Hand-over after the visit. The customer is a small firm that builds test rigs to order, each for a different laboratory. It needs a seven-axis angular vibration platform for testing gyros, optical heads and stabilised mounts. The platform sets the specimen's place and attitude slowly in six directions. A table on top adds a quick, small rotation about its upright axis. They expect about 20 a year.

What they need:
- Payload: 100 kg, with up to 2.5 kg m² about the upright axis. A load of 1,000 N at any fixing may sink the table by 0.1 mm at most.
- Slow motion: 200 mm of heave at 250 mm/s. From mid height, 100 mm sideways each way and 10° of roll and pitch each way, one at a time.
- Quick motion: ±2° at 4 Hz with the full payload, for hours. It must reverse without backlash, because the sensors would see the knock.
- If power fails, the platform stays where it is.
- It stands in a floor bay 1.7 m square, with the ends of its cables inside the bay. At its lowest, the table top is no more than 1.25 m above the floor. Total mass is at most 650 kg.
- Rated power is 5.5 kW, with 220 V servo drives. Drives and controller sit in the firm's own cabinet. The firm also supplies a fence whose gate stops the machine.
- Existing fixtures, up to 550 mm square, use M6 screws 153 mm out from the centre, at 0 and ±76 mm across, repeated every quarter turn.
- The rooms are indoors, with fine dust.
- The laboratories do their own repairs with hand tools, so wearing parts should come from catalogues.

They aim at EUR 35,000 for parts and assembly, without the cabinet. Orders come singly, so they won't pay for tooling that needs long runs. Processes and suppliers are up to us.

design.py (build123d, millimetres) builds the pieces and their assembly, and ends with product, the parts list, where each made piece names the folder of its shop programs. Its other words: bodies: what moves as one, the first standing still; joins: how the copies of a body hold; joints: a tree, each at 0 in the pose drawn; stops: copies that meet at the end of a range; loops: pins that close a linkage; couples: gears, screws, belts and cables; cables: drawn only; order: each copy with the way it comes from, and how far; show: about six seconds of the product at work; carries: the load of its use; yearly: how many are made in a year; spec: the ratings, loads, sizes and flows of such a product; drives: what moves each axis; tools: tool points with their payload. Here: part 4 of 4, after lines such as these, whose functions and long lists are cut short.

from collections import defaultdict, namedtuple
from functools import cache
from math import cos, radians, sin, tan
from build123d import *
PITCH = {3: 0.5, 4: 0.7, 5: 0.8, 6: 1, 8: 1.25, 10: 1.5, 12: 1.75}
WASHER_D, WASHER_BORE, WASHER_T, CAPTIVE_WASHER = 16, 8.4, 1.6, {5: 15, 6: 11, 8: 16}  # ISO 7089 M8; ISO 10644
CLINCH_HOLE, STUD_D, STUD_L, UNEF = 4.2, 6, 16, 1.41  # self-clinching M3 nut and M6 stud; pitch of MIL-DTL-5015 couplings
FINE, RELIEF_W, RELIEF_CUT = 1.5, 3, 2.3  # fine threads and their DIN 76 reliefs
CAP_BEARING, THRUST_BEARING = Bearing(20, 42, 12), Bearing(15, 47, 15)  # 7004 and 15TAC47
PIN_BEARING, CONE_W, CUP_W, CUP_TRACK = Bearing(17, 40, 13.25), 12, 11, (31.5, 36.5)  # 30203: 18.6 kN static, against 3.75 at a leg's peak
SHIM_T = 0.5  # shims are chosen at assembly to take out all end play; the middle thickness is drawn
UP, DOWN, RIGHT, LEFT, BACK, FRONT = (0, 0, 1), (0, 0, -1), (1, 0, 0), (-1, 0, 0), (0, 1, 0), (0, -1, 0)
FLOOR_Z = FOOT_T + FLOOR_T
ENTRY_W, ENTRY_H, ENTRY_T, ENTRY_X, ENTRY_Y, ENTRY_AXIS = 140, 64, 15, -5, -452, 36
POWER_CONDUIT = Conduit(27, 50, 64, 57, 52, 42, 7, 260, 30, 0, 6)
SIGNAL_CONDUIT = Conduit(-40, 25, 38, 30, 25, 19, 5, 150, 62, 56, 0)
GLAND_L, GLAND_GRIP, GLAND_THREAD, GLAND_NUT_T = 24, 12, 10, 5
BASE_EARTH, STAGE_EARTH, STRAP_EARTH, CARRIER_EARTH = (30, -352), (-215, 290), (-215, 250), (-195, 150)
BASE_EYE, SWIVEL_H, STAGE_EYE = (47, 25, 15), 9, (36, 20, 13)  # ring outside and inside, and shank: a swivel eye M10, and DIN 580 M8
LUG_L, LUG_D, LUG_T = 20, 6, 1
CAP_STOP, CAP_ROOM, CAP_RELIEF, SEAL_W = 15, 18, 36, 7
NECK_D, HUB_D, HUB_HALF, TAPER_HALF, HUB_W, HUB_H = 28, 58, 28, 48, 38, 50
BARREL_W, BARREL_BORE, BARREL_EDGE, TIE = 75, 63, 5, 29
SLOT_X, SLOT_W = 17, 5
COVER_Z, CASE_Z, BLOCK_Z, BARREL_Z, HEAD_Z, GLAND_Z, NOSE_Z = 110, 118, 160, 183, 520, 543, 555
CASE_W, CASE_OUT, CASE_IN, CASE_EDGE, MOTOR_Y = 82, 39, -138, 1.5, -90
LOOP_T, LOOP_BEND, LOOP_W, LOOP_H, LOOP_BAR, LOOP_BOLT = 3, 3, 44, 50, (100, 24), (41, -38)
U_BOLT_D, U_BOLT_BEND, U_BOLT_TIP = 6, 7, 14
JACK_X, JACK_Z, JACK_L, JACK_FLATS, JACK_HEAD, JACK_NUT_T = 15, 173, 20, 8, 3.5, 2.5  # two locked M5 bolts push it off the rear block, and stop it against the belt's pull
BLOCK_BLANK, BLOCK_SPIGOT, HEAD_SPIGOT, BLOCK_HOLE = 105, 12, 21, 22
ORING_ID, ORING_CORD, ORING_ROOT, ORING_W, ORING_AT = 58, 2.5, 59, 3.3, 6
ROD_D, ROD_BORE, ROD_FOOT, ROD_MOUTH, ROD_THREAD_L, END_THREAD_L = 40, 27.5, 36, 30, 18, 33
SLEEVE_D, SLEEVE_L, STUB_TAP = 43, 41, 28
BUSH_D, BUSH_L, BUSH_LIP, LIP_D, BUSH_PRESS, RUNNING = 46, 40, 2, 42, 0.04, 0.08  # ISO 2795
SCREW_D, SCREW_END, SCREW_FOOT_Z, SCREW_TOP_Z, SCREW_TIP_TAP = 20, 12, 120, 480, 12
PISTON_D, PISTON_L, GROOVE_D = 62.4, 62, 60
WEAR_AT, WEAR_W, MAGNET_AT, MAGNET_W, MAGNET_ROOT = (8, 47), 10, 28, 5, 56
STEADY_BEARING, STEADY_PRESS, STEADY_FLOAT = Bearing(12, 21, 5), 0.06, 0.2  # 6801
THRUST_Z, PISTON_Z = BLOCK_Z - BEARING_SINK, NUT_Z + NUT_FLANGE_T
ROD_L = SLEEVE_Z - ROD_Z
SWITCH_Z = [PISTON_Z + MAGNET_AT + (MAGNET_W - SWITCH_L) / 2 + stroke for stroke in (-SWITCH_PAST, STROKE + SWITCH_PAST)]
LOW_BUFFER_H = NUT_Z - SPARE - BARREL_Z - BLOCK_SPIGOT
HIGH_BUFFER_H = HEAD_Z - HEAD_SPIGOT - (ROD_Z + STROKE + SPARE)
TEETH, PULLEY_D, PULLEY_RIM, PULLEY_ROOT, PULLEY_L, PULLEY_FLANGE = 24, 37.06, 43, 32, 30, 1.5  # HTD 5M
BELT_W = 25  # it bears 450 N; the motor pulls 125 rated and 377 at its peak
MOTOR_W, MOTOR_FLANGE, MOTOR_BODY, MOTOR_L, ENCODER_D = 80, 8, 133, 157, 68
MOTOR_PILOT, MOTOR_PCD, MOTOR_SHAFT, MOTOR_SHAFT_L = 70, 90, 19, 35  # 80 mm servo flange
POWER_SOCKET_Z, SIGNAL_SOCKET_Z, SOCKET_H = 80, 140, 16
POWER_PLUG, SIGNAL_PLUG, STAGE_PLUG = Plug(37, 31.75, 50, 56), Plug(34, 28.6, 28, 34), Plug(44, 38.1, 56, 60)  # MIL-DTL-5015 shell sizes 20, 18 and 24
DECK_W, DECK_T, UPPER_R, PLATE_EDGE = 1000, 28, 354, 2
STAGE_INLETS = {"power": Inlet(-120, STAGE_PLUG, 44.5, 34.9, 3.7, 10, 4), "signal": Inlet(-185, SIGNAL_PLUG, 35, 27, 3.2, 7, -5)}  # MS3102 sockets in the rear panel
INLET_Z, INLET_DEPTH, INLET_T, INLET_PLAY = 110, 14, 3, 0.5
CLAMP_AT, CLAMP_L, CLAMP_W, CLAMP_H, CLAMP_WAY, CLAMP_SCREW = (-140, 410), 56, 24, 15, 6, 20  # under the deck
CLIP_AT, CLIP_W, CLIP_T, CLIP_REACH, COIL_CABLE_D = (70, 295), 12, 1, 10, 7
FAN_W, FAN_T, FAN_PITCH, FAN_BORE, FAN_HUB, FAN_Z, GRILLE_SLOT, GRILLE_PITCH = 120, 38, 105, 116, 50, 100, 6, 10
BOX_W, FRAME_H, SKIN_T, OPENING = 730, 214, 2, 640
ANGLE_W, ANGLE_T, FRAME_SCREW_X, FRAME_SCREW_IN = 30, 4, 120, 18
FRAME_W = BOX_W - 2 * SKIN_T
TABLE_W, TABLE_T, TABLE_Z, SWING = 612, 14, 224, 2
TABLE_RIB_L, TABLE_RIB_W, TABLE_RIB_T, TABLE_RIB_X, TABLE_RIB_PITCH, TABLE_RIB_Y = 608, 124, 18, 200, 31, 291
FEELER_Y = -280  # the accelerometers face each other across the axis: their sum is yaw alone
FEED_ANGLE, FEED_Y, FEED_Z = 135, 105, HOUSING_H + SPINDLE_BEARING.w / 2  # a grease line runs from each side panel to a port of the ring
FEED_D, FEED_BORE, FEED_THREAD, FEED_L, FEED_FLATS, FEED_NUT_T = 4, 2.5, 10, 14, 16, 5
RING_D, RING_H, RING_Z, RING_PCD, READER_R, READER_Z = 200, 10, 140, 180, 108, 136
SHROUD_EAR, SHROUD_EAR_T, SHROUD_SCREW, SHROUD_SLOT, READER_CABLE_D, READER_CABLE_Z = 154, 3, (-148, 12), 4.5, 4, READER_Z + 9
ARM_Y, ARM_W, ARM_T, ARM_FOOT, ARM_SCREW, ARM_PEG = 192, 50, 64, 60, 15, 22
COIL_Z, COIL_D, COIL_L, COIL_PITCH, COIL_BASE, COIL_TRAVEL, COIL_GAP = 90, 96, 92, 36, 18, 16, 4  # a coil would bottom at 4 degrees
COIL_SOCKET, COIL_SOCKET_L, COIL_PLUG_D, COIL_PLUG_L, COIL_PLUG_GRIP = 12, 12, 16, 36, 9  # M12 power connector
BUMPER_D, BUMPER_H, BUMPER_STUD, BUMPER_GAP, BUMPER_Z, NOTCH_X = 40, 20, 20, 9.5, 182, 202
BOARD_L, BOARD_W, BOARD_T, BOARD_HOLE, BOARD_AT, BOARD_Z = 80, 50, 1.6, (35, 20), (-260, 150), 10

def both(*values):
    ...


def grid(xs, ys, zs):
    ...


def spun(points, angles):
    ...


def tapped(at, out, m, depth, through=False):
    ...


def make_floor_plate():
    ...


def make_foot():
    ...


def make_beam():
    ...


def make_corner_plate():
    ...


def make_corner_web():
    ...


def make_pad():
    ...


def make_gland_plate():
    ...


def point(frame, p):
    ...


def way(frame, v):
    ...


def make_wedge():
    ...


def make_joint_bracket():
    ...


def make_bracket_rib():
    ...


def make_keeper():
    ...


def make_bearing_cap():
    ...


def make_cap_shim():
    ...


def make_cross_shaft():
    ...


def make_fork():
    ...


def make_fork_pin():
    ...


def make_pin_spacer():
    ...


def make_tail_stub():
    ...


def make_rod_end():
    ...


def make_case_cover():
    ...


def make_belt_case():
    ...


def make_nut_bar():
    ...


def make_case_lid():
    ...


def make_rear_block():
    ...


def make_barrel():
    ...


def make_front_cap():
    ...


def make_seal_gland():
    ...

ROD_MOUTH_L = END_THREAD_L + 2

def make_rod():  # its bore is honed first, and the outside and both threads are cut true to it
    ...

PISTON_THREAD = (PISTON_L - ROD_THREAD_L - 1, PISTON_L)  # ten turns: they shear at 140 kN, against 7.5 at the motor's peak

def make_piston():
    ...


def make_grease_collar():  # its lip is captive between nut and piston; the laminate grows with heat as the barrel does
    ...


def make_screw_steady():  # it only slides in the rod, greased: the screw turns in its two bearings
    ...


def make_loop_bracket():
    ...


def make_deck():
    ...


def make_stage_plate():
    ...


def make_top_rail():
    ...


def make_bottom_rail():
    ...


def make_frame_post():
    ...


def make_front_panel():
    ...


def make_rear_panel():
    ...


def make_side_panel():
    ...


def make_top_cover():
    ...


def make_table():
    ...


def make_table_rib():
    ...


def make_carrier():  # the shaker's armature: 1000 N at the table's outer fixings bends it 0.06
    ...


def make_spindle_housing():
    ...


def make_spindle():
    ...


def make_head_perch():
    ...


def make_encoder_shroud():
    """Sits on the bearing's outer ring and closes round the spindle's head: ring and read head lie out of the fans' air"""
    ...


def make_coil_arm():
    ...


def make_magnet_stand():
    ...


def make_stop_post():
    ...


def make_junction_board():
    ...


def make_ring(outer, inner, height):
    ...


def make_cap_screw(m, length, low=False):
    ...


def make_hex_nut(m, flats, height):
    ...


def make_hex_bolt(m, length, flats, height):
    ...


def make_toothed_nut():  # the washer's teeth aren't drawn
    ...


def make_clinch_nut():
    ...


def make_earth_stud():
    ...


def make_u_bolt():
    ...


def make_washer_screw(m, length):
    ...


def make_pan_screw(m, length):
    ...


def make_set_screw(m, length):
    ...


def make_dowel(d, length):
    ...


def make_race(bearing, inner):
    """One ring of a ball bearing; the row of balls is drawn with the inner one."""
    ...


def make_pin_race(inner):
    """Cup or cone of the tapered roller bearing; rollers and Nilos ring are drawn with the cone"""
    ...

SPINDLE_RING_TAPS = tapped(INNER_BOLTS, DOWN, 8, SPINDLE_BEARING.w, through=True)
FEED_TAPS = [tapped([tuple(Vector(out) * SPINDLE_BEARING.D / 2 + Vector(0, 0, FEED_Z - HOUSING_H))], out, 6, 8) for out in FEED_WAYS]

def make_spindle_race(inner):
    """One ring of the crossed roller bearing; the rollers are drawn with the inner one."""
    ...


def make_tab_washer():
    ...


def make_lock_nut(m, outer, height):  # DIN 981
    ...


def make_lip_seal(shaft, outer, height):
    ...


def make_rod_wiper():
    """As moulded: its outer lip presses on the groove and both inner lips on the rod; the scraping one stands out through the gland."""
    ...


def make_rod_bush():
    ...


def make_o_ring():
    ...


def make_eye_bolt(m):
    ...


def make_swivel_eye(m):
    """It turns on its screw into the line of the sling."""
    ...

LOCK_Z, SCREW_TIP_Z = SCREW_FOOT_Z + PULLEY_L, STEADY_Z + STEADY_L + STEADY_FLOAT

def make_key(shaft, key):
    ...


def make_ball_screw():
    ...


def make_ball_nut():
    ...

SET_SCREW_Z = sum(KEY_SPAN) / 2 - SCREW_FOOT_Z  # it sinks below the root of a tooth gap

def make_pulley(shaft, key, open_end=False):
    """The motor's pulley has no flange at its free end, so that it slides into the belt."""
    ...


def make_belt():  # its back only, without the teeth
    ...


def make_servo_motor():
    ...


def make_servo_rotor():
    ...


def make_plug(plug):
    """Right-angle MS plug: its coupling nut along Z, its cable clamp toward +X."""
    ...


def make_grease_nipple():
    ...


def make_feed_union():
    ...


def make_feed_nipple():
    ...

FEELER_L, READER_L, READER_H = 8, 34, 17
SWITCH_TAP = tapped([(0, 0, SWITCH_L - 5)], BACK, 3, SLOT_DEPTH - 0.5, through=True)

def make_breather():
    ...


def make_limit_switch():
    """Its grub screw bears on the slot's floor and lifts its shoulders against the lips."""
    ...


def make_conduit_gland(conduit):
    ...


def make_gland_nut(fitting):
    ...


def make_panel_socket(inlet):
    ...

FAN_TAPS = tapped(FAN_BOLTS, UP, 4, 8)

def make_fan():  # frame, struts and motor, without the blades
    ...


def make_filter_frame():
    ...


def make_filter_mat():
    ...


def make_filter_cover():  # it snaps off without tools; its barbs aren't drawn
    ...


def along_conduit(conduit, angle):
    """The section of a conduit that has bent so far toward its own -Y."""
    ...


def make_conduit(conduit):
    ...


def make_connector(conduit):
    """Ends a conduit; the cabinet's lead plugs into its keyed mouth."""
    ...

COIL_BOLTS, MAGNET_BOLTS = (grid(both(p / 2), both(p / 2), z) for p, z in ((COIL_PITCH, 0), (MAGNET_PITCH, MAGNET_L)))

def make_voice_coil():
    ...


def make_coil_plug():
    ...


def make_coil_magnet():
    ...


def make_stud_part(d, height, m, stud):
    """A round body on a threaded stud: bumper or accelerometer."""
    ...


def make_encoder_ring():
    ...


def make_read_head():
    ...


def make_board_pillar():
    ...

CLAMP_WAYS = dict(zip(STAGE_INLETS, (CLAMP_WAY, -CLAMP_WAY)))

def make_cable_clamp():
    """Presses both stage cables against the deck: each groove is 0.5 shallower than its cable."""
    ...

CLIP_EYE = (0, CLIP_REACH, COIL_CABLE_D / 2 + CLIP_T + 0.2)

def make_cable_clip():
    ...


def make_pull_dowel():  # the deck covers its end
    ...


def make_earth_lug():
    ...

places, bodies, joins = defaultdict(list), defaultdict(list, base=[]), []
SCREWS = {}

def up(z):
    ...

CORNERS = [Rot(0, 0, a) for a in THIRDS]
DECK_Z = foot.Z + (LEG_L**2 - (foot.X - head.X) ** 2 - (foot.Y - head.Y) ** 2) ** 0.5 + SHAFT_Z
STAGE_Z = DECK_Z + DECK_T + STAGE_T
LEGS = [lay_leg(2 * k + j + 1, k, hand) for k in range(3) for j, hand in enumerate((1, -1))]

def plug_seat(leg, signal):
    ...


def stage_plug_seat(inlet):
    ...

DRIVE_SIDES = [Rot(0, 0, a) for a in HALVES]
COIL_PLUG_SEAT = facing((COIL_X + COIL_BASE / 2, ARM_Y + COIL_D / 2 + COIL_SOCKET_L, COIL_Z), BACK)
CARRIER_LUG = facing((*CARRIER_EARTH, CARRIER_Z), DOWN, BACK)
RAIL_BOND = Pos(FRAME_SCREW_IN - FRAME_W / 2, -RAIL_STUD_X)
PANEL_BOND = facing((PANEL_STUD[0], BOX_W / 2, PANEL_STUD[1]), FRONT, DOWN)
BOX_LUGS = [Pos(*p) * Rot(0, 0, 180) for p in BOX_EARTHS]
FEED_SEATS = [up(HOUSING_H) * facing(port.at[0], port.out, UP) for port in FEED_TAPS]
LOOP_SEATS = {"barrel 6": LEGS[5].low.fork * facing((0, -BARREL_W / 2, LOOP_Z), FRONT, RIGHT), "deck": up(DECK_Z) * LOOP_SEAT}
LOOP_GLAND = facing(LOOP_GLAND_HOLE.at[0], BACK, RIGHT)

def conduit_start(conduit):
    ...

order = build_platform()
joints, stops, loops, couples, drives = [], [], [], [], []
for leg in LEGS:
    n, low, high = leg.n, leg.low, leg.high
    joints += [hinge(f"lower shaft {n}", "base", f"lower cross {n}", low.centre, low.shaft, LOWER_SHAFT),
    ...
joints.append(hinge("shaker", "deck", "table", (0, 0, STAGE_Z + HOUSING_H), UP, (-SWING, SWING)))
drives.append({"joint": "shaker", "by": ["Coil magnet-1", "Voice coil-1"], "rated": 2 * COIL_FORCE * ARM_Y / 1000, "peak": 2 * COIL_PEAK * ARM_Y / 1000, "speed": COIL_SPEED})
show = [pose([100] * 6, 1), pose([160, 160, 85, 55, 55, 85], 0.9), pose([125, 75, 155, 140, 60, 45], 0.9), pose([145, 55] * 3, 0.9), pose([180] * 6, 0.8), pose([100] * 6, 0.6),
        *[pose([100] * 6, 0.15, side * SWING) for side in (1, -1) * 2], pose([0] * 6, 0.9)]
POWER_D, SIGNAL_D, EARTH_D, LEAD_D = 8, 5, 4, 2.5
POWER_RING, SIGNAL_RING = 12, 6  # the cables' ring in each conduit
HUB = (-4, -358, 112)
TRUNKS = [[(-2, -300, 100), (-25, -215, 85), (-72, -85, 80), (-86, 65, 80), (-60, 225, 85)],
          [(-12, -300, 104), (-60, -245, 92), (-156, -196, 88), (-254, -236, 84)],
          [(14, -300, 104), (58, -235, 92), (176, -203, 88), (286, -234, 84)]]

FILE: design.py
def cable(d, *stops, finish="black rubber"):
    """Stops are (body, point) or (body, point, direction); without a direction the cable runs fair through its neighbours."""
    spots = [Vector(stop[1]) for stop in stops]
    fair = [sum(((b - a).normalized() for a, b in zip(spots[max(k - 1, 0):], spots[max(k, 1):k + 2])), Vector()).normalized() for k in range(len(spots))]
    return {"d": d, "finish": finish, "through": [[stop[0], spot, stop[2] if len(stop) > 2 else ahead] for stop, spot, ahead in zip(stops, spots, fair)]}


def fixed(body, frame, p, ahead=None):
    return (body, point(frame, p), way(frame, ahead)) if ahead else (body, point(frame, p))


def through_conduit(conduit, seat, seats, ring):
    """From the conduit's connector to behind the gland plate; the cables lie in a ring."""
    start, lay = conduit_start(conduit), spun([(ring, 0, 0)], [360 * seat / seats])[0] if seat < seats else (0, 0, 0)
    stops = [fixed("base", start * along_conduit(conduit, conduit.angle * part) * up(GLAND_GRIP * (part == 1)), lay, DOWN) for part in (1, 0.5, 0)]
    return [*stops, fixed("base", start * up(-GLAND_L - ENTRY_T - GLAND_THREAD), lay, DOWN)]


def along_trunk(corner, aside, lift, hub=True):
    spots = [Vector(p) for p in (HUB, *TRUNKS[corner])]
    across = [(spots[min(k + 1, len(spots) - 1)] - spots[max(k - 1, 0)]).cross(Vector(UP)).normalized() for k in range(len(spots))]
    return [("base", p + side * aside + Vector(0, 0, lift)) for p, side in zip(spots, across)][0 if hub else 1:]


def plug_mouth(leg, signal, offset=0):
    plug = SIGNAL_PLUG if signal else POWER_PLUG
    return fixed(f"barrel {leg.n}", leg.low.fork * plug_seat(leg, signal), (plug.tail, offset, plug.reach), LEFT)


def slack(leg, lift, aside=0):
    """The loose turn inside a corner that lets the leg swing; it hangs free, though its points are the base's"""
    hand = leg.hand
    if leg.corner == 0:
        loop = [(hand * 38 - 22, 330, 78), (hand * 60, 425, 85), (hand * 82, 440, 140)]
    elif leg.n <= 2:
        loop = [(hand * 84, 440, 74), (hand * 88, 482, 100), (hand * 92, 452, 145)]
    else:
        loop = [(-hand * 76, 440, 76), (-hand * 10, 480, 85), (hand * 70, 445, 140)]
    return [fixed("base", CORNERS[leg.corner], (x + aside, y - lift * (k > 0), z + lift * (k == 0))) for k, (x, y, z) in enumerate(loop)]


def leg_cables(leg):
    barrel, frame, hand = f"barrel {leg.n}", leg.low.fork, leg.hand
    plug_y = MOTOR_Y - MOTOR_W / 2 - SOCKET_H - POWER_PLUG.reach
    front = leg.n <= 2

    side = hand if leg.corner == 0 else (1 if front else -1) * (1 if leg.corner == 2 else -1)
    power = cable(POWER_D, *through_conduit(POWER_CONDUIT, leg.n - 1, 8, POWER_RING), *along_trunk(leg.corner, side * POWER_D / 2, 0, False), *slack(leg, 0), plug_mouth(leg, False))
    signal = cable(SIGNAL_D, *through_conduit(SIGNAL_CONDUIT, leg.n - 1, 6, SIGNAL_RING), *along_trunk(leg.corner, side * SIGNAL_D / 2, -7), *slack(leg, -7),
                   fixed(barrel, frame, (-hand * 9, plug_y, 160)), fixed(barrel, frame, (-hand * 26, plug_y, 200)), fixed(barrel, frame, (-hand * 50, plug_y + 14, 245)), plug_mouth(leg, True))
    leads = []
    for k, (x, z) in enumerate(zip(both(SLOT_X), SWITCH_Z)):
        far, ledge = -hand * (BARREL_W / 2 + 6), BLOCK_Z + 12 - 4 * k
        slot = [fixed(barrel, frame, (x, BARREL_W / 2 - 2.5, h), DOWN) for h in (z, BARREL_Z + 40)]
        leads.append(cable(LEAD_D, *slot, fixed(barrel, frame, (x - hand * 3, BARREL_W / 2 + 3, BARREL_Z + 10 - 4 * k)), fixed(barrel, frame, (-hand * 30, BARREL_W / 2 + 3, ledge), (-hand, 0, 0)),
                           fixed(barrel, frame, (far, 26, ledge), FRONT), fixed(barrel, frame, (far, MOTOR_Y, ledge + 4), FRONT), fixed(barrel, frame, (far - hand * (8 + 3 * k), plug_y + 36, 235)),
                           plug_mouth(leg, True, 4.5 * (2 * k - 1))))
    return [power, signal, *leads]


# 950 of corrugated conduit hang free between the two glands, clear of the legs and bent to no less than R 110 at any stroke
SERVICE_LOOP = [("barrel 6", (-224, 240, 570)), *[("deck", p) for p in ((-238, 126, 603), (-210, 13, 625), (-130, -67, 655), (-25, -74, 700), (49, -1, 747), (61, 110, 782))]]


def along_loop(end, aside=0):
    """From this height in one gland to the same in the other, so far beside the conduit's middle."""
    low, high = ((body, seat * LOOP_GLAND) for body, seat in LOOP_SEATS.items())
    middle = cable(0, *[fixed(*low, (0, 0, z), UP) for z in (end, GLAND_L)], *SERVICE_LOOP, *[fixed(*high, (0, 0, z), DOWN) for z in (GLAND_L, end)])
    return [(body, p + Vector(ahead).cross(Vector(UP)).normalized() * aside, ahead) for body, p, ahead in middle["through"]]


def up_to_stage(kind):
    """One of the two cables that climb leg 6, run through the loop's conduit, and pass the deck's clamp and rear edge to their plugs."""
    inlet, frame, aside = STAGE_INLETS[kind], LEGS[5].low.fork, {"power": 2, "signal": -7}[kind]
    on_leg = lambda *p: fixed("barrel 6", frame, p)
    x, y, z, edge = CLAMP_AT[0] + CLAMP_WAYS[kind], CLAMP_AT[1], DECK_Z - inlet.cable / 2, DECK_W / 2
    return [*along_trunk(0, aside, 9, kind == "signal"), *slack(LEGS[5], -14, aside), on_leg(68, aside - 160, 190), on_leg(65, aside - 88, 275), on_leg(38 - inlet.lay, aside - 71, 321),
            *along_loop(-GLAND_THREAD, inlet.lay), ("deck", (x + 50, y - 95, DECK_Z - 22)), ("deck", (x, y - CLAMP_W, z), BACK), ("deck", (x, y + CLAMP_W, z), BACK),
            ("deck", (x, edge + 35, DECK_Z - 58), BACK), ("deck", ((x + inlet.x) / 2, edge + 85, DECK_Z - 8), UP), ("deck", (inlet.x, edge + 35, STAGE_Z - 2), FRONT),
            ("deck", (inlet.x, BOX_W / 2 + SOCKET_H + inlet.plug.reach + 55, STAGE_Z - 2), FRONT),
            fixed("deck", stage_plug_seat(inlet), (inlet.plug.tail, 0, inlet.plug.reach), LEFT)]


def grease_line(side):
    """A nylon tube from a side panel's nipple to the spindle bearing."""
    frame = up(STAGE_Z) * side
    return cable(FEED_D, fixed("deck", frame, (FEED_L - BOX_W / 2, FEED_Y, FEED_Z), RIGHT), fixed("deck", frame, (-180, FEED_Y + 20, FEED_Z)),
                 fixed("deck", frame * FEED_SEATS[0], (0, 0, FEED_L), DOWN), finish="white plastic")


def stage_cables():
    stage, board = up(STAGE_Z), Pos(*BOARD_AT, STAGE_Z + BOARD_Z + BOARD_T)
    rear, front = (stage * side for side in DRIVE_SIDES)
    inside = lambda *p: fixed("deck", stage, p)
    socket = lambda kind, x=0, z=0: fixed("deck", stage, (STAGE_INLETS[kind].x + x, BOX_W / 2 - INLET_DEPTH, INLET_Z + z), FRONT)
    header = lambda name, ahead=UP: fixed("deck", board, SOCKETS[name], ahead)
    clip = lambda side, ahead: [fixed("deck", side * Pos(*CLIP_AT), Vector(CLIP_EYE) + Vector(ahead) * along, ahead) for along in both(CLIP_W / 2)]
    coil = lambda side: fixed("table", side * COIL_PLUG_SEAT, (0, 0, COIL_PLUG_L - COIL_PLUG_GRIP), DOWN)
    to_coil = lambda side: [*clip(side, LEFT), fixed("deck", side, (10, 325, 50)), fixed("deck", side, (-35, 322, 84)), coil(side)]
    lug = lambda body, at, ahead=LEFT: fixed(body, at, (LUG_L, 0, (LUG_D + LUG_T) / 2), ahead)
    fan = lambda side: fixed("deck", side, (FAN_T - FRAME_W / 2, ARM_Y, FAN_Z - FAN_HUB / 3), LEFT)
    feeler = lambda side: fixed("table", stage, (side * (TABLE_RIB_X + TABLE_RIB_W / 2 + FEELER_L / 2), side * FEELER_Y, TABLE_Z - TABLE_RIB_T / 2 - 5), UP)
    return [cable(STAGE_INLETS["power"].cable, *through_conduit(POWER_CONDUIT, 6.5, 8, POWER_RING), *up_to_stage("power")),
            cable(STAGE_INLETS["signal"].cable, *through_conduit(SIGNAL_CONDUIT, 6, 6, SIGNAL_RING), *up_to_stage("signal")),
            cable(EARTH_D, *through_conduit(POWER_CONDUIT, 8, 8, 0), ("base", (24, -372, 100)), ("base", (48, -354, 66)), ("base", (82, -352, 42)), lug("base", Pos(*BASE_EARTH, FLOOR_Z))),
            cable(COIL_CABLE_D, socket("power", 6, 5), inside(-85, 305, 135), inside(40, 300, 135), inside(135, 305, 70), *to_coil(rear)),
            cable(COIL_CABLE_D, socket("power", -6, 5), inside(-150, 270, 80), inside(-180, 100, 15), inside(-185, -100, 8), inside(-160, -260, 8), *to_coil(front)),
            cable(EARTH_D, socket("power", 0, -7), inside(-125, 310, 70), inside(-150, 292, 18), lug("deck", stage * Pos(*STAGE_EARTH))),
            cable(EARTH_D, lug("table", stage * CARRIER_LUG, RIGHT), inside(-185, 215, 120), inside(-135, 238, 50), inside(-150, 250, 12), lug("deck", stage * Pos(*STRAP_EARTH))),
            cable(EARTH_D, lug("deck", stage * RAIL_BOND * up(ANGLE_T), RIGHT), lug("deck", stage * BOX_LUGS[0])),
            cable(EARTH_D, lug("deck", stage * PANEL_BOND * up(SKIN_T), RIGHT), inside(-305, 335, 32), inside(-315, 280, 18), lug("deck", stage * BOX_LUGS[1])),
            cable(STAGE_INLETS["signal"].cable, socket("signal"), inside(-215, 280, 95), inside(-255, 195, 65), header("J1", DOWN)),
            cable(READER_CABLE_D, header("J2"), inside(-228, 105, 65), inside(-200, 30, 128), *[fixed("deck", stage, (x, 0, READER_CABLE_Z), RIGHT) for x in (-SHROUD_EAR, -READER_R - 7.2)]),
            cable(LEAD_D, header("J3"), inside(-285, 160, 60), inside(-280, 240, 70), inside(-275, -FEELER_Y, 140), feeler(-1)),
            cable(LEAD_D, header("J4"), inside(-275, 90, 45), inside(-280, -100, 10), inside(-200, -275, 25), inside(-100, -280, 25), inside(200, -285, 25), inside(275, FEELER_Y, 140), feeler(1)),
            cable(LEAD_D, header("J5"), inside(-250, 175, 85), fan(rear)),
            cable(LEAD_D, header("J6"), inside(-205, 115, 40), inside(-200, 0, 25), inside(-165, -105, 25), inside(-90, -118, 10), inside(0, -140, 6), inside(200, -180, 20), fan(front))]


SOCKETS = {"J1": (0, 17, 0), "J2": (18, -17, 0), "J3": (-20, -17, 0), "J4": (-4, -17, 0), "J5": (28, 7, 0), "J6": (28, -3, 0)}
cables = [*[c for leg in LEGS for c in leg_cables(leg)], *stage_cables(), cable(SIGNAL_CONDUIT.d, *along_loop(GLAND_L - GLAND_GRIP), finish="black plastic"), *map(grease_line, DRIVE_SIDES)]

# ================================================================ pieces
GREY, YELLOW, BLACK_STEEL, BLACK_ALU, BRIGHT = "#3c404a paint", "#f2a900 paint", "blackened steel", "black anodised", "aluminium"
S235, C45, ALU, SHEET = "mild steel S235", "steel C45", "aluminium 6061-T6", "aluminium 5052-H32"


def thread(male, d, pitch, start, end):
    start, end = ((0, 0, p) if isinstance(p, (int, float)) else p for p in (start, end))
    return {"male": male, "d": d, "pitch": pitch, "from": start, "to": end}


def taps(holes):
    return [thread(False, holes.d, PITCH[holes.d], p, Vector(p) - Vector(holes.out) * holes.depth) for p in holes.at]


def made(material, finish, *names, **more):
    return {name: {"folder": name.lower().replace(" ", "_"), "material": material, "finish": finish, **more} for name in names}


def bought(what, material="steel", finish=None, **more):
    return {"bought": what, "material": material, "finish": finish or material, **more}


def socket_thread(male, plug, z):
    ends = [(0, -MOTOR_W / 2 - SOCKET_H + e, z) if male else e for e in (6, -6)]
    return thread(male, plug.thread, UNEF, *ends)


STANDARD = {"Screw": ("ISO4762", BLACK_STEEL), "Bright screw": ("ISO4762", "zinc steel"), "Pan screw": ("ISO7045", "stainless steel"), "Set screw": ("ISO4026", BLACK_STEEL)}
SERVO = "AC servo motor 80 mm, 220 V 750 W 3000 rpm, with 24 V brake and absolute encoder"
BALL_SCREW, VOICE_COIL = "ball screw 20 x 5 with flanged nut, ends machined", "voice coil motor 100 V, 300 N continuous, 900 N peak, 32 mm stroke, 4 mm side clearance, with 130 C thermal switch"
CROSSED_ROLLER = "crossed roller bearing RU178X, sealed and preloaded, with two M6 grease ports, 115 x 240 x 28"
SWIVEL_EYE, FILTER = "swivel eye bolt M10, 400 kg in any direction", "fan filter kit 120 mm: frame, G3 mat and snap-on cover"
OLIVE, URETHANE = "#46522f paint", "#8c3520 rubber"
pieces = {
    **made(S235, GREY, "Floor plate", "Foot", "Beam", "Corner plate", "Corner web", "Pad", "Gland plate"),
    **made(S235, "zinc steel", "Top rail", "Bottom rail", "Frame post"),
    **made(S235, YELLOW, "Wedge", "Joint bracket", "Bracket rib", "Keeper"),
    **made(C45, BLACK_STEEL, "Bearing cap", "Fork", "Tail stub", "Pin spacer"),
    **made(S235, BLACK_STEEL, "Nut bar"),
    **made("steel DC01", BLACK_STEEL, "Cap shim"),
    **made("alloy steel 42CrMo4", BLACK_STEEL, "Cross shaft", "Fork pin"),
    **made(C45, BLACK_STEEL, "Rod end", threads=[thread(True, ROD_MOUTH, FINE, SLEEVE_L + RELIEF_W, SLEEVE_L + END_THREAD_L)]),
    **made(C45, "chrome", "Rod", threads=[thread(True, ROD_FOOT, FINE, -ROD_THREAD_L, -RELIEF_W), thread(False, ROD_MOUTH, FINE, ROD_L, ROD_L - ROD_MOUTH_L)]),
    **made(ALU, BRIGHT, "Piston", threads=[thread(False, ROD_FOOT, FINE, *PISTON_THREAD)]),
    **made(ALU, BLACK_ALU, "Belt case", "Case cover", "Rear block", "Front cap", "Seal gland", "Stage plate", "Carrier"),
    **made(SHEET, BLACK_ALU, "Case lid"),
    **made(ALU, "anodised aluminium", "Barrel"),
    **made("acetal (POM)", "white plastic", "Screw steady"),
    **made("phenolic laminate", "#7a4a22 plastic", "Grease collar"),
    **made(ALU, BRIGHT, "Deck", "Table", "Table rib", "Spindle", "Spindle housing", "Head perch", "Coil arm", "Magnet stand", "Stop post"),
    **made(SHEET, BRIGHT, "Front panel", "Rear panel", "Side panel", "Top cover"),
    **made("FR4", "green plastic", "Junction board"),
    **made(S235, "zinc steel", "Loop bracket"),
    **made("PA12", "black plastic", "Encoder shroud"),
    **{name: {"bought": f"{STANDARD[kind][0]} M{m}x{length}", "finish": STANDARD[kind][1]} for name, (kind, m, length) in SCREWS.items()},
    **{f"{kind} {ring} ring": bought(f"angular contact ball bearing {code}, {b.d} x {b.D} x {b.w}") for ring in ("outer", "inner") for kind, code, b in (
        ("Cap bearing", "7004", CAP_BEARING), ("Thrust bearing", "15TAC47 sealed", THRUST_BEARING))},
    **{f"Pin bearing {ring} ring": bought("tapered roller bearing 30203 with Nilos ring, 17 x 40 x 13.25", finish=BLACK_STEEL) for ring in ("outer", "inner")},
    **{f"Steady bearing {ring} ring": bought("deep groove ball bearing 6801-2RS, 12 x 21 x 5") for ring in ("outer", "inner")},
    "Spindle bearing outer ring": bought(CROSSED_ROLLER, threads=[t for port in FEED_TAPS for t in taps(port)]),
    "Spindle bearing inner ring": bought(CROSSED_ROLLER, threads=taps(SPINDLE_RING_TAPS)),
    "Rod bush": bought("self-lubricating sintered bronze bush ISO 2795, 40 x 46 x 40", "sintered bronze", "bronze"),
    "Pull dowel": bought("dowel pin with extraction thread ISO 8735, 8 x 24"),
    "Tab washer": bought("tab washer DIN 5406 MB3"),
    "Dowel 8x20": {"bought": "ISO2338 8x20"},
    "Dowel 4x12": {"bought": "ISO2338 4x12"},
    "Washer": {"bought": "ISO7089 M8", "finish": BLACK_STEEL},
    **{f"Washer screw M{m}x{length}": bought(f"socket cap screw M{m} x {length} with captive washer, ISO 10644", finish=BLACK_STEEL, threads=[thread(True, m, PITCH[m], 0, WASHER_T - length)])
       for m, length in ((5, 12), (6, 50), (8, 25), (8, 35))},
    "Jack screw": {"bought": f"ISO4017 M5x{JACK_L}", "finish": BLACK_STEEL},
    "Jack nut": {"bought": "ISO4035 M5", "finish": BLACK_STEEL},
    "Clinch nut": {"bought": "CLINCH M3", "finish": "zinc steel"},
    "Earth stud": {"bought": f"STUD M{STUD_D}x{STUD_L}", "finish": "zinc steel"},
    "Toothed nut": bought("hexagon nut M6 with captive toothed washer", finish="zinc steel", threads=[thread(False, 6, PITCH[6], 0, 6)]),
    "U-bolt": bought("square U-bolt M6, 76 wide", finish="zinc steel", threads=[thread(True, U_BOLT_D, PITCH[6], (x, 0, U_BOLT_TIP), (x, 0, -U_BOLT_TIP)) for x in both(LOOP_BOLT[0])]),
    "O-ring": {"bought": f"ORING {ORING_ID}x{ORING_CORD}", "material": "rubber NBR"},
    "Pin nut": bought("slotted nut DIN 981 KM3, M17 x 1", threads=[thread(False, PIN_BEARING.d, 1, 0, 5)]),
    "Screw nut": bought("slotted nut DIN 981 KM2, M15 x 1", threads=[thread(False, THRUST_BEARING.d, 1, 0, 5)]),
    "Shaft seal": bought("shaft seal 28 x 42 x 7", "rubber NBR", "black rubber"),
    "Rod wiper": bought("double-lip rod wiper ISO 6195-C, 40 x 48 x 8", "TPU", "#20463a rubber"),
    "Rear buffer": bought("polyurethane buffer ring 34 x 22", "TPU", URETHANE),
    "Front buffer": bought("polyurethane buffer ring 58 x 42", "TPU", URETHANE),
    "Wear ring": bought("split PTFE guide strip 9.8 x 1.5, for bore 63", "PTFE", "#d8cc98 plastic", flexible=True),
    "Magnet ring": bought("split rubber-bonded piston magnet 63", "rubber NBR", "black rubber"),
    "Ball screw": bought(BALL_SCREW, threads=[thread(True, THRUST_BEARING.d, 1, LOCK_Z, THRUST_Z + 1.5), thread(False, 5, PITCH[5], SCREW_TIP_Z, SCREW_TIP_Z - SCREW_TIP_TAP)]),
    "Ball nut": bought(BALL_SCREW),
    "Servo motor": bought(SERVO, "aluminium", "black paint", grams=2500, threads=[socket_thread(True, POWER_PLUG, POWER_SOCKET_Z), socket_thread(True, SIGNAL_PLUG, SIGNAL_SOCKET_Z)]),
    "Servo rotor": bought(SERVO, grams=800),
    "Power plug": bought("MS3108 right-angle plug, size 20, keyed, 13 A", "aluminium", OLIVE, grams=70, threads=[socket_thread(False, POWER_PLUG, 0)]),
    "Encoder plug": bought("MS3108 right-angle plug, size 18, keyed", "aluminium", OLIVE, grams=55, threads=[socket_thread(False, SIGNAL_PLUG, 0)]),
    **{name: bought(f"timing pulley HTD {TEETH}-5M-{BELT_W}, bore {bore}, keyed, {flanges}", "aluminium", threads=[thread(False, 4, PITCH[4], (0, PULLEY_ROOT / 2, SET_SCREW_Z), (0, bore / 2, SET_SCREW_Z))])
       for name, bore, flanges in (("Screw pulley", SCREW_END, "two flanges"), ("Motor pulley", MOTOR_SHAFT, "one flange"))},
    "Belt": bought(f"toothed belt HTD 300-5M-{BELT_W}", "rubber CR", "black rubber"),
    "Screw key": bought("parallel key DIN 6885 4 x 4 x 20"),
    "Motor key": bought("parallel key DIN 6885 6 x 6 x 20"),
    "Grease nipple": bought("flush grease nipple DIN 3405 M6", "brass", threads=[thread(True, 6, 1, 0, -5)]),
    "Limit switch": bought("magnetic limit switch 24 V for a 5 mm T-slot", "PA6", "black plastic", threads=taps(SWITCH_TAP)),
    "Base eye bolt": bought(SWIVEL_EYE, finish="#6b4638 paint"),
    "Base eye screw": bought(SWIVEL_EYE, finish="#6b4638 paint", threads=[thread(True, 10, PITCH[10], -SWIVEL_H, -SWIVEL_H - BASE_EYE[2])]),
    "Stage eye bolt": bought("eye bolt DIN 580 M8", finish="zinc steel", threads=[thread(True, 8, PITCH[8], 0, -STAGE_EYE[2])]),
    **{name: piece for kind, c in (("Power", POWER_CONDUIT), ("Signal", SIGNAL_CONDUIT)) for name, piece in (
        (f"{kind} gland", bought(f"conduit gland M{c.thread} x 1.5", "zinc", "zinc steel", threads=[thread(True, c.thread, FINE, 0, -GLAND_THREAD)])),
        (f"{kind} gland nut", bought(f"gland lock nut M{c.thread} x 1.5", "zinc", "zinc steel", threads=[thread(False, c.thread, FINE, 0, GLAND_NUT_T)])),
        (f"{kind} conduit", bought(f"corrugated conduit {c.d} mm", "PA6", "black plastic")))},
    "Loop gland": bought("conduit gland M25 x 1.5 with strain relief insert for two cables, 10 and 7 mm", "zinc", "zinc steel", threads=[thread(True, SIGNAL_CONDUIT.thread, FINE, 0, -GLAND_THREAD)]),
    "Power connector": bought("power inlet: keyed circular connector MS 36-7, 250 V, 7 poles of 23 A for coils and earth, 40 of 13 A", "aluminium", BLACK_ALU, grams=220),
    "Signal connector": bought("signal and 12 V supply inlet: keyed circular connector, 66 poles, 2 A", "aluminium", BLACK_ALU, grams=60),
    **{name: piece for (kind, i), size in zip(STAGE_INLETS.items(), ("size 24, keyed, 7 poles, 250 V 23 A", "size 18, keyed, 10 poles, 13 A")) for name, piece in (
        (f"Stage {kind} plug", bought(f"MS3108 right-angle plug, {size}", "aluminium", OLIVE, threads=[socket_thread(False, i.plug, 0)])),
        (f"Stage {kind} socket", bought(f"MS3102 square-flange panel socket, {size}", "aluminium", OLIVE, threads=[thread(True, i.plug.thread, UNEF, SOCKET_H - 6, SOCKET_H + 6)])))},
    "Coil plug": bought("M12 power plug, K-coded, 4 poles and earth, 16 A, with cable grip", "PA6", "black plastic", threads=[thread(False, COIL_SOCKET, 1, -COIL_PLUG_GRIP, 0)]),
    "Fan": bought("axial fan 120 x 38, 12 V 6 W, 180 m3/h, tapped metal frame", "aluminium", "black paint", threads=taps(FAN_TAPS)),
    "Filter frame": bought(FILTER, "ABS", "black plastic"),
    "Filter mat": bought(FILTER, "foam", "grey plastic"),
    "Filter cover": bought(FILTER, "ABS", "black plastic"),
    "Feed union": bought("push-in grease line union M6 for 4 mm tube", "brass", threads=[thread(True, 6, PITCH[6], 0, -6)]),
    "Feed nipple": bought("bulkhead union M10 x 1 for 4 mm tube, with grease nipple DIN 71412", "brass", threads=[thread(True, FEED_THREAD, 1, 0, -FEED_L)]),
    "Feed nut": bought("lock nut M10 x 1", "brass", threads=[thread(False, FEED_THREAD, 1, 0, FEED_NUT_T)]),
    "Coil magnet": bought(VOICE_COIL, finish="zinc steel", grams=8500, threads=taps(tapped(MAGNET_BOLTS, UP, 8, 18))),
    "Voice coil": bought(VOICE_COIL, "aluminium", "copper", grams=1100, threads=[
        *taps(tapped(COIL_BOLTS, DOWN, 6, COIL_BASE)), thread(True, COIL_SOCKET, 1, *grid((COIL_D / 2 + 1, COIL_D / 2 + COIL_SOCKET_L), 0, COIL_BASE / 2))]),
    "Bumper": bought("polyurethane bumper 40 x 20, 90 Shore A, with M8 stud", "TPU", URETHANE, threads=[thread(True, 8, PITCH[8], 0, -BUMPER_STUD)]),
    "Accelerometer": bought("IEPE accelerometer 500 mV/g, 10 g, on an isolated M5 stud", "stainless steel", threads=[thread(True, 5, PITCH[5], 0, -6)]),
    "Encoder ring": bought("absolute optical encoder ring 200 mm", "stainless steel"),
    "Read head": bought("absolute optical encoder read head, BiSS-C, 5 V 250 mA", "aluminium", BLACK_ALU),
    "Board pillar": bought("hexagon pillar M3 x 10, male and female", "brass", threads=[thread(True, 3, PITCH[3], 0, -6), thread(False, 3, PITCH[3], BOARD_Z, BOARD_Z - 6)]),
    "Thrust shim": bought("shim DIN 988 37 x 47"),
    "Breather": bought("breather vent M6 with sintered filter", "brass", threads=[thread(True, 6, 1, 0, -5)]),
    "Earth lug": bought("earth ring terminal M6 for 1.5 to 4 mm2", "copper"),
    "Cable clamp": bought("strain relief clamp for two cables, 10 and 7 mm", "PA6-GF30", "black plastic"),
    "Cable clip": bought("cable P-clip 7 mm", "PA6", "black plastic"),
}


def copies(name, piece):
    return [at * piece for at in places[name]]


if __name__ == "__main__":
    assembly = Compound(children=[
        *copies("Floor plate", make_floor_plate()),  # Floor plate
        *copies("Foot", make_foot()),  # Foot
        *copies("Beam", make_beam()),  # Beam
        *copies("Corner plate", make_corner_plate()),  # Corner plate
        *copies("Corner web", make_corner_web()),  # Corner web

        *copies("Pad", make_pad()),  # Pad
        *copies("Gland plate", make_gland_plate()),  # Gland plate
        *copies("Top rail", make_top_rail()),  # Top rail
        *copies("Bottom rail", make_bottom_rail()),  # Bottom rail
        *copies("Frame post", make_frame_post()),  # Frame post
        *copies("Wedge", make_wedge()),  # Wedge
        *copies("Joint bracket", make_joint_bracket()),  # Joint bracket
        *copies("Bracket rib", make_bracket_rib()),  # Bracket rib
        *copies("Keeper", make_keeper()),  # Keeper
        *copies("Bearing cap", make_bearing_cap()),  # Bearing cap
        *copies("Fork", make_fork()),  # Fork
        *copies("Tail stub", make_tail_stub()),  # Tail stub
        *copies("Pin spacer", make_pin_spacer()),  # Pin spacer
        *copies("Spindle", make_spindle()),  # Spindle
        *copies("Cross shaft", make_cross_shaft()),  # Cross shaft
        *copies("Fork pin", make_fork_pin()),  # Fork pin
        *copies("Rod end", make_rod_end()),  # Rod end
        *copies("Rod", make_rod()),  # Rod
        *copies("Piston", make_piston()),  # Piston
        *copies("Belt case", make_belt_case()),  # Belt case
        *copies("Case cover", make_case_cover()),  # Case cover
        *copies("Rear block", make_rear_block()),  # Rear block
        *copies("Front cap", make_front_cap()),  # Front cap
        *copies("Seal gland", make_seal_gland()),  # Seal gland
        *copies("Stage plate", make_stage_plate()),  # Stage plate
        *copies("Case lid", make_case_lid()),  # Case lid
        *copies("Barrel", make_barrel()),  # Barrel
        *copies("Rod bush", make_rod_bush()),  # Rod bush
        *copies("Screw steady", make_screw_steady()),  # Screw steady
        *copies("Deck", make_deck()),  # Deck
        *copies("Table", make_table()),  # Table
        *copies("Table rib", make_table_rib()),  # Table rib
        *copies("Spindle housing", make_spindle_housing()),  # Spindle housing
        *copies("Coil arm", make_coil_arm()),  # Coil arm
        *copies("Magnet stand", make_magnet_stand()),  # Magnet stand
        *copies("Stop post", make_stop_post()),  # Stop post
        *copies("Front panel", make_front_panel()),  # Front panel
        *copies("Side panel", make_side_panel()),  # Side panel
        *copies("Top cover", make_top_cover()),  # Top cover
        *copies("Rear panel", make_rear_panel()),  # Rear panel
        *copies("Carrier", make_carrier()),  # Carrier
        *copies("Head perch", make_head_perch()),  # Head perch
        *copies("Cap shim", make_cap_shim()),  # Cap shim
        *copies("Nut bar", make_nut_bar()),  # Nut bar
        *copies("Grease collar", make_grease_collar()),  # Grease collar
        *copies("Junction board", make_junction_board()),  # Junction board
        *copies("Loop bracket", make_loop_bracket()),  # Loop bracket
        *copies("Encoder shroud", make_encoder_shroud()),  # Encoder shroud
        *copies("Screw M6x8", make_cap_screw(6, 8)),  # Screw M6x8
        *copies("Screw M10x25", make_cap_screw(10, 25)),  # Screw M10x25
        *copies("Screw M10x65", make_cap_screw(10, 65)),  # Screw M10x65
        *copies("Screw M8x30", make_cap_screw(8, 30)),  # Screw M8x30
        *copies("Screw M6x20", make_cap_screw(6, 20)),  # Screw M6x20
        *copies("Screw M6x16", make_cap_screw(6, 16)),  # Screw M6x16
        *copies("Screw M4x16", make_cap_screw(4, 16)),  # Screw M4x16
        *copies("Set screw M4x10", make_set_screw(4, 10)),  # Set screw M4x10
        *copies("Set screw M4x6", make_set_screw(4, 6)),  # Set screw M4x6
        *copies("Screw M5x12", make_cap_screw(5, 12)),  # Screw M5x12
        *copies("Pan screw M3x6", make_pan_screw(3, 6)),  # Pan screw M3x6
        *copies("Screw M12x35", make_cap_screw(12, 35)),  # Screw M12x35
        *copies("Screw M5x16", make_cap_screw(5, 16)),  # Screw M5x16
        *copies("Screw M3x25", make_cap_screw(3, 25)),  # Screw M3x25
        *copies("Screw M8x55", make_cap_screw(8, 55)),  # Screw M8x55
        *copies("Screw M6x30", make_cap_screw(6, 30)),  # Screw M6x30
        *copies("Screw M8x20", make_cap_screw(8, 20)),  # Screw M8x20
        *copies("Pan screw M4x8", make_pan_screw(4, 8)),  # Pan screw M4x8
        *copies("Pan screw M4x10", make_pan_screw(4, 10)),  # Pan screw M4x10
        *copies("Pan screw M3x8", make_pan_screw(3, 8)),  # Pan screw M3x8
        *copies("Screw M6x50", make_cap_screw(6, 50)),  # Screw M6x50
        *copies("Screw M6x12", make_cap_screw(6, 12)),  # Screw M6x12
        *copies("Screw M6x40", make_cap_screw(6, 40)),  # Screw M6x40
        *copies("Screw M8x35", make_cap_screw(8, 35)),  # Screw M8x35
        *copies("Screw M8x60", make_cap_screw(8, 60)),  # Screw M8x60
        *copies("Screw M8x90", make_cap_screw(8, 90)),  # Screw M8x90
        *copies("Bright screw M8x30", make_cap_screw(8, 30)),  # Bright screw M8x30
        *copies("Bright screw M4x16", make_cap_screw(4, 16)),  # Bright screw M4x16
        *copies("Set screw M3x4", make_set_screw(3, 4)),  # Set screw M3x4
        *copies("Pin bearing outer ring", make_pin_race(False)),  # Pin bearing outer ring
        *copies("Pin bearing inner ring", make_pin_race(True)),  # Pin bearing inner ring
        *copies("Spindle bearing outer ring", make_spindle_race(False)),  # Spindle bearing outer ring
        *copies("Spindle bearing inner ring", make_spindle_race(True)),  # Spindle bearing inner ring
        *copies("Cap bearing outer ring", make_race(CAP_BEARING, False)),  # Cap bearing outer ring
        *copies("Thrust bearing outer ring", make_race(THRUST_BEARING, False)),  # Thrust bearing outer ring
        *copies("Cap bearing inner ring", make_race(CAP_BEARING, True)),  # Cap bearing inner ring
        *copies("Thrust bearing inner ring", make_race(THRUST_BEARING, True)),  # Thrust bearing inner ring
        *copies("Steady bearing outer ring", make_race(STEADY_BEARING, False)),  # Steady bearing outer ring
        *copies("Steady bearing inner ring", make_race(STEADY_BEARING, True)),  # Steady bearing inner ring
        *copies("Dowel 8x20", make_dowel(8, 20)),  # Dowel 8x20
        *copies("Dowel 4x12", make_dowel(4, 12)),  # Dowel 4x12
        *copies("Washer", make_ring(WASHER_D, WASHER_BORE, WASHER_T)),  # Washer
        *copies("Washer screw M5x12", make_washer_screw(5, 12)),  # Washer screw M5x12
        *copies("Washer screw M6x50", make_washer_screw(6, 50)),  # Washer screw M6x50
        *copies("Washer screw M8x25", make_washer_screw(8, 25)),  # Washer screw M8x25
        *copies("Washer screw M8x35", make_washer_screw(8, 35)),  # Washer screw M8x35
        *copies("Jack screw", make_hex_bolt(5, JACK_L, JACK_FLATS, JACK_HEAD)),  # Jack screw
        *copies("Jack nut", make_hex_nut(5, JACK_FLATS, JACK_NUT_T)),  # Jack nut
        *copies("Clinch nut", make_clinch_nut()),  # Clinch nut
        *copies("Earth stud", make_earth_stud()),  # Earth stud
        *copies("Toothed nut", make_toothed_nut()),  # Toothed nut
        *copies("U-bolt", make_u_bolt()),  # U-bolt
        *copies("O-ring", make_o_ring()),  # O-ring
        *copies("Pin nut", make_lock_nut(PIN_BEARING.d, 28, 5)),  # Pin nut
        *copies("Screw nut", make_lock_nut(THRUST_BEARING.d, 25, 5)),  # Screw nut
        *copies("Shaft seal", make_lip_seal(NECK_D, CAP_BEARING.D, SEAL_W)),  # Shaft seal
        *copies("Rod wiper", make_rod_wiper()),  # Rod wiper
        *copies("Rear buffer", make_ring(34, BLOCK_HOLE, LOW_BUFFER_H)),  # Rear buffer
        *copies("Front buffer", make_ring(58, LIP_D, HIGH_BUFFER_H)),  # Front buffer
        *copies("Wear ring", make_ring(BARREL_BORE - RUNNING, GROOVE_D, WEAR_W - 0.2)),  # Wear ring
        *copies("Magnet ring", make_ring(PISTON_D - 0.4, MAGNET_ROOT, MAGNET_W - 0.2)),  # Magnet ring
        *copies("Ball screw", make_ball_screw()),  # Ball screw
        *copies("Ball nut", make_ball_nut()),  # Ball nut
        *copies("Servo motor", make_servo_motor()),  # Servo motor
        *copies("Servo rotor", make_servo_rotor()),  # Servo rotor
        *copies("Power plug", make_plug(POWER_PLUG)),  # Power plug
        *copies("Encoder plug", make_plug(SIGNAL_PLUG)),  # Encoder plug
        *copies("Screw pulley", make_pulley(SCREW_END, 4)),  # Screw pulley
        *copies("Motor pulley", make_pulley(MOTOR_SHAFT, 6, open_end=True)),  # Motor pulley
        *copies("Belt", make_belt()),  # Belt
        *copies("Screw key", make_key(SCREW_END, 4)),  # Screw key
        *copies("Motor key", make_key(MOTOR_SHAFT, 6)),  # Motor key
        *copies("Grease nipple", make_grease_nipple()),  # Grease nipple
        *copies("Limit switch", make_limit_switch()),  # Limit switch
        *copies("Base eye bolt", make_swivel_eye(10)),  # Base eye bolt
        *copies("Base eye screw", make_cap_screw(10, SWIVEL_H + BASE_EYE[2], low=True)),  # Base eye screw
        *copies("Stage eye bolt", make_eye_bolt(8)),  # Stage eye bolt
        *copies("Power gland", make_conduit_gland(POWER_CONDUIT)),  # Power gland
        *copies("Power gland nut", make_gland_nut(POWER_CONDUIT)),  # Power gland nut
        *copies("Power conduit", make_conduit(POWER_CONDUIT)),  # Power conduit
        *copies("Signal gland", make_conduit_gland(SIGNAL_CONDUIT)),  # Signal gland
        *copies("Signal gland nut", make_gland_nut(SIGNAL_CONDUIT)),  # Signal gland nut
        *copies("Signal conduit", make_conduit(SIGNAL_CONDUIT)),  # Signal conduit
        *copies("Loop gland", make_conduit_gland(SIGNAL_CONDUIT)),  # Loop gland
        *copies("Power connector", make_connector(POWER_CONDUIT)),  # Power connector
        *copies("Signal connector", make_connector(SIGNAL_CONDUIT)),  # Signal connector
        *copies("Coil magnet", make_coil_magnet()),  # Coil magnet
        *copies("Voice coil", make_voice_coil()),  # Voice coil
        *copies("Bumper", make_stud_part(BUMPER_D, BUMPER_H, 8, BUMPER_STUD)),  # Bumper
        *copies("Accelerometer", make_stud_part(10, FEELER_L, 5, 6)),  # Accelerometer
        *copies("Encoder ring", make_encoder_ring()),  # Encoder ring
        *copies("Read head", make_read_head()),  # Read head
        *copies("Board pillar", make_board_pillar()),  # Board pillar
        *copies("Thrust shim", make_ring(THRUST_BEARING.D - 0.2, 37, SHIM_T)),  # Thrust shim
        *copies("Earth lug", make_earth_lug()),  # Earth lug
        *copies("Cable clamp", make_cable_clamp()),  # Cable clamp
        *copies("Cable clip", make_cable_clip()),  # Cable clip
        *copies("Breather", make_breather()),  # Breather
        *copies("Tab washer", make_tab_washer()),  # Tab washer
        *copies("Pull dowel", make_pull_dowel()),  # Pull dowel
        *copies("Coil plug", make_coil_plug()),  # Coil plug
        *copies("Fan", make_fan()),  # Fan
        *copies("Filter frame", make_filter_frame()),  # Filter frame
        *copies("Filter mat", make_filter_mat()),  # Filter mat
        *copies("Filter cover", make_filter_cover()),  # Filter cover
        *copies("Feed union", make_feed_union()),  # Feed union
        *copies("Feed nipple", make_feed_nipple()),  # Feed nipple
        *copies("Feed nut", make_hex_nut(FEED_THREAD, FEED_FLATS, FEED_NUT_T)),  # Feed nut
        *copies("Stage power socket", make_panel_socket(STAGE_INLETS["power"])),  # Stage power socket
        *copies("Stage power plug", make_plug(STAGE_INLETS["power"].plug)),  # Stage power plug
        *copies("Stage signal socket", make_panel_socket(STAGE_INLETS["signal"])),  # Stage signal socket
        *copies("Stage signal plug", make_plug(STAGE_INLETS["signal"].plug)),  # Stage signal plug
    ])

product = {
    "name": "Seven-axis angular vibration platform",
    "yearly": 20,
    "pieces": pieces,
    "bodies": bodies,
    "joins": joins,
    "joints": joints,
    "stops": stops,
    "loops": loops,
    "couples": couples,
    "drives": drives,
    "tools": [{"on": "Table-1", "at": (0, 0, STAGE_Z + TABLE_Z + TABLE_T), "payload_kg": 100}],
    "carries": [{"on": ["Table-1"], "newtons": 1000}],
    "cables": cables,
    "order": order,
    "show": show,
    "spec": {"grams": 550000, "volts": 220, "watts": 5500},
}
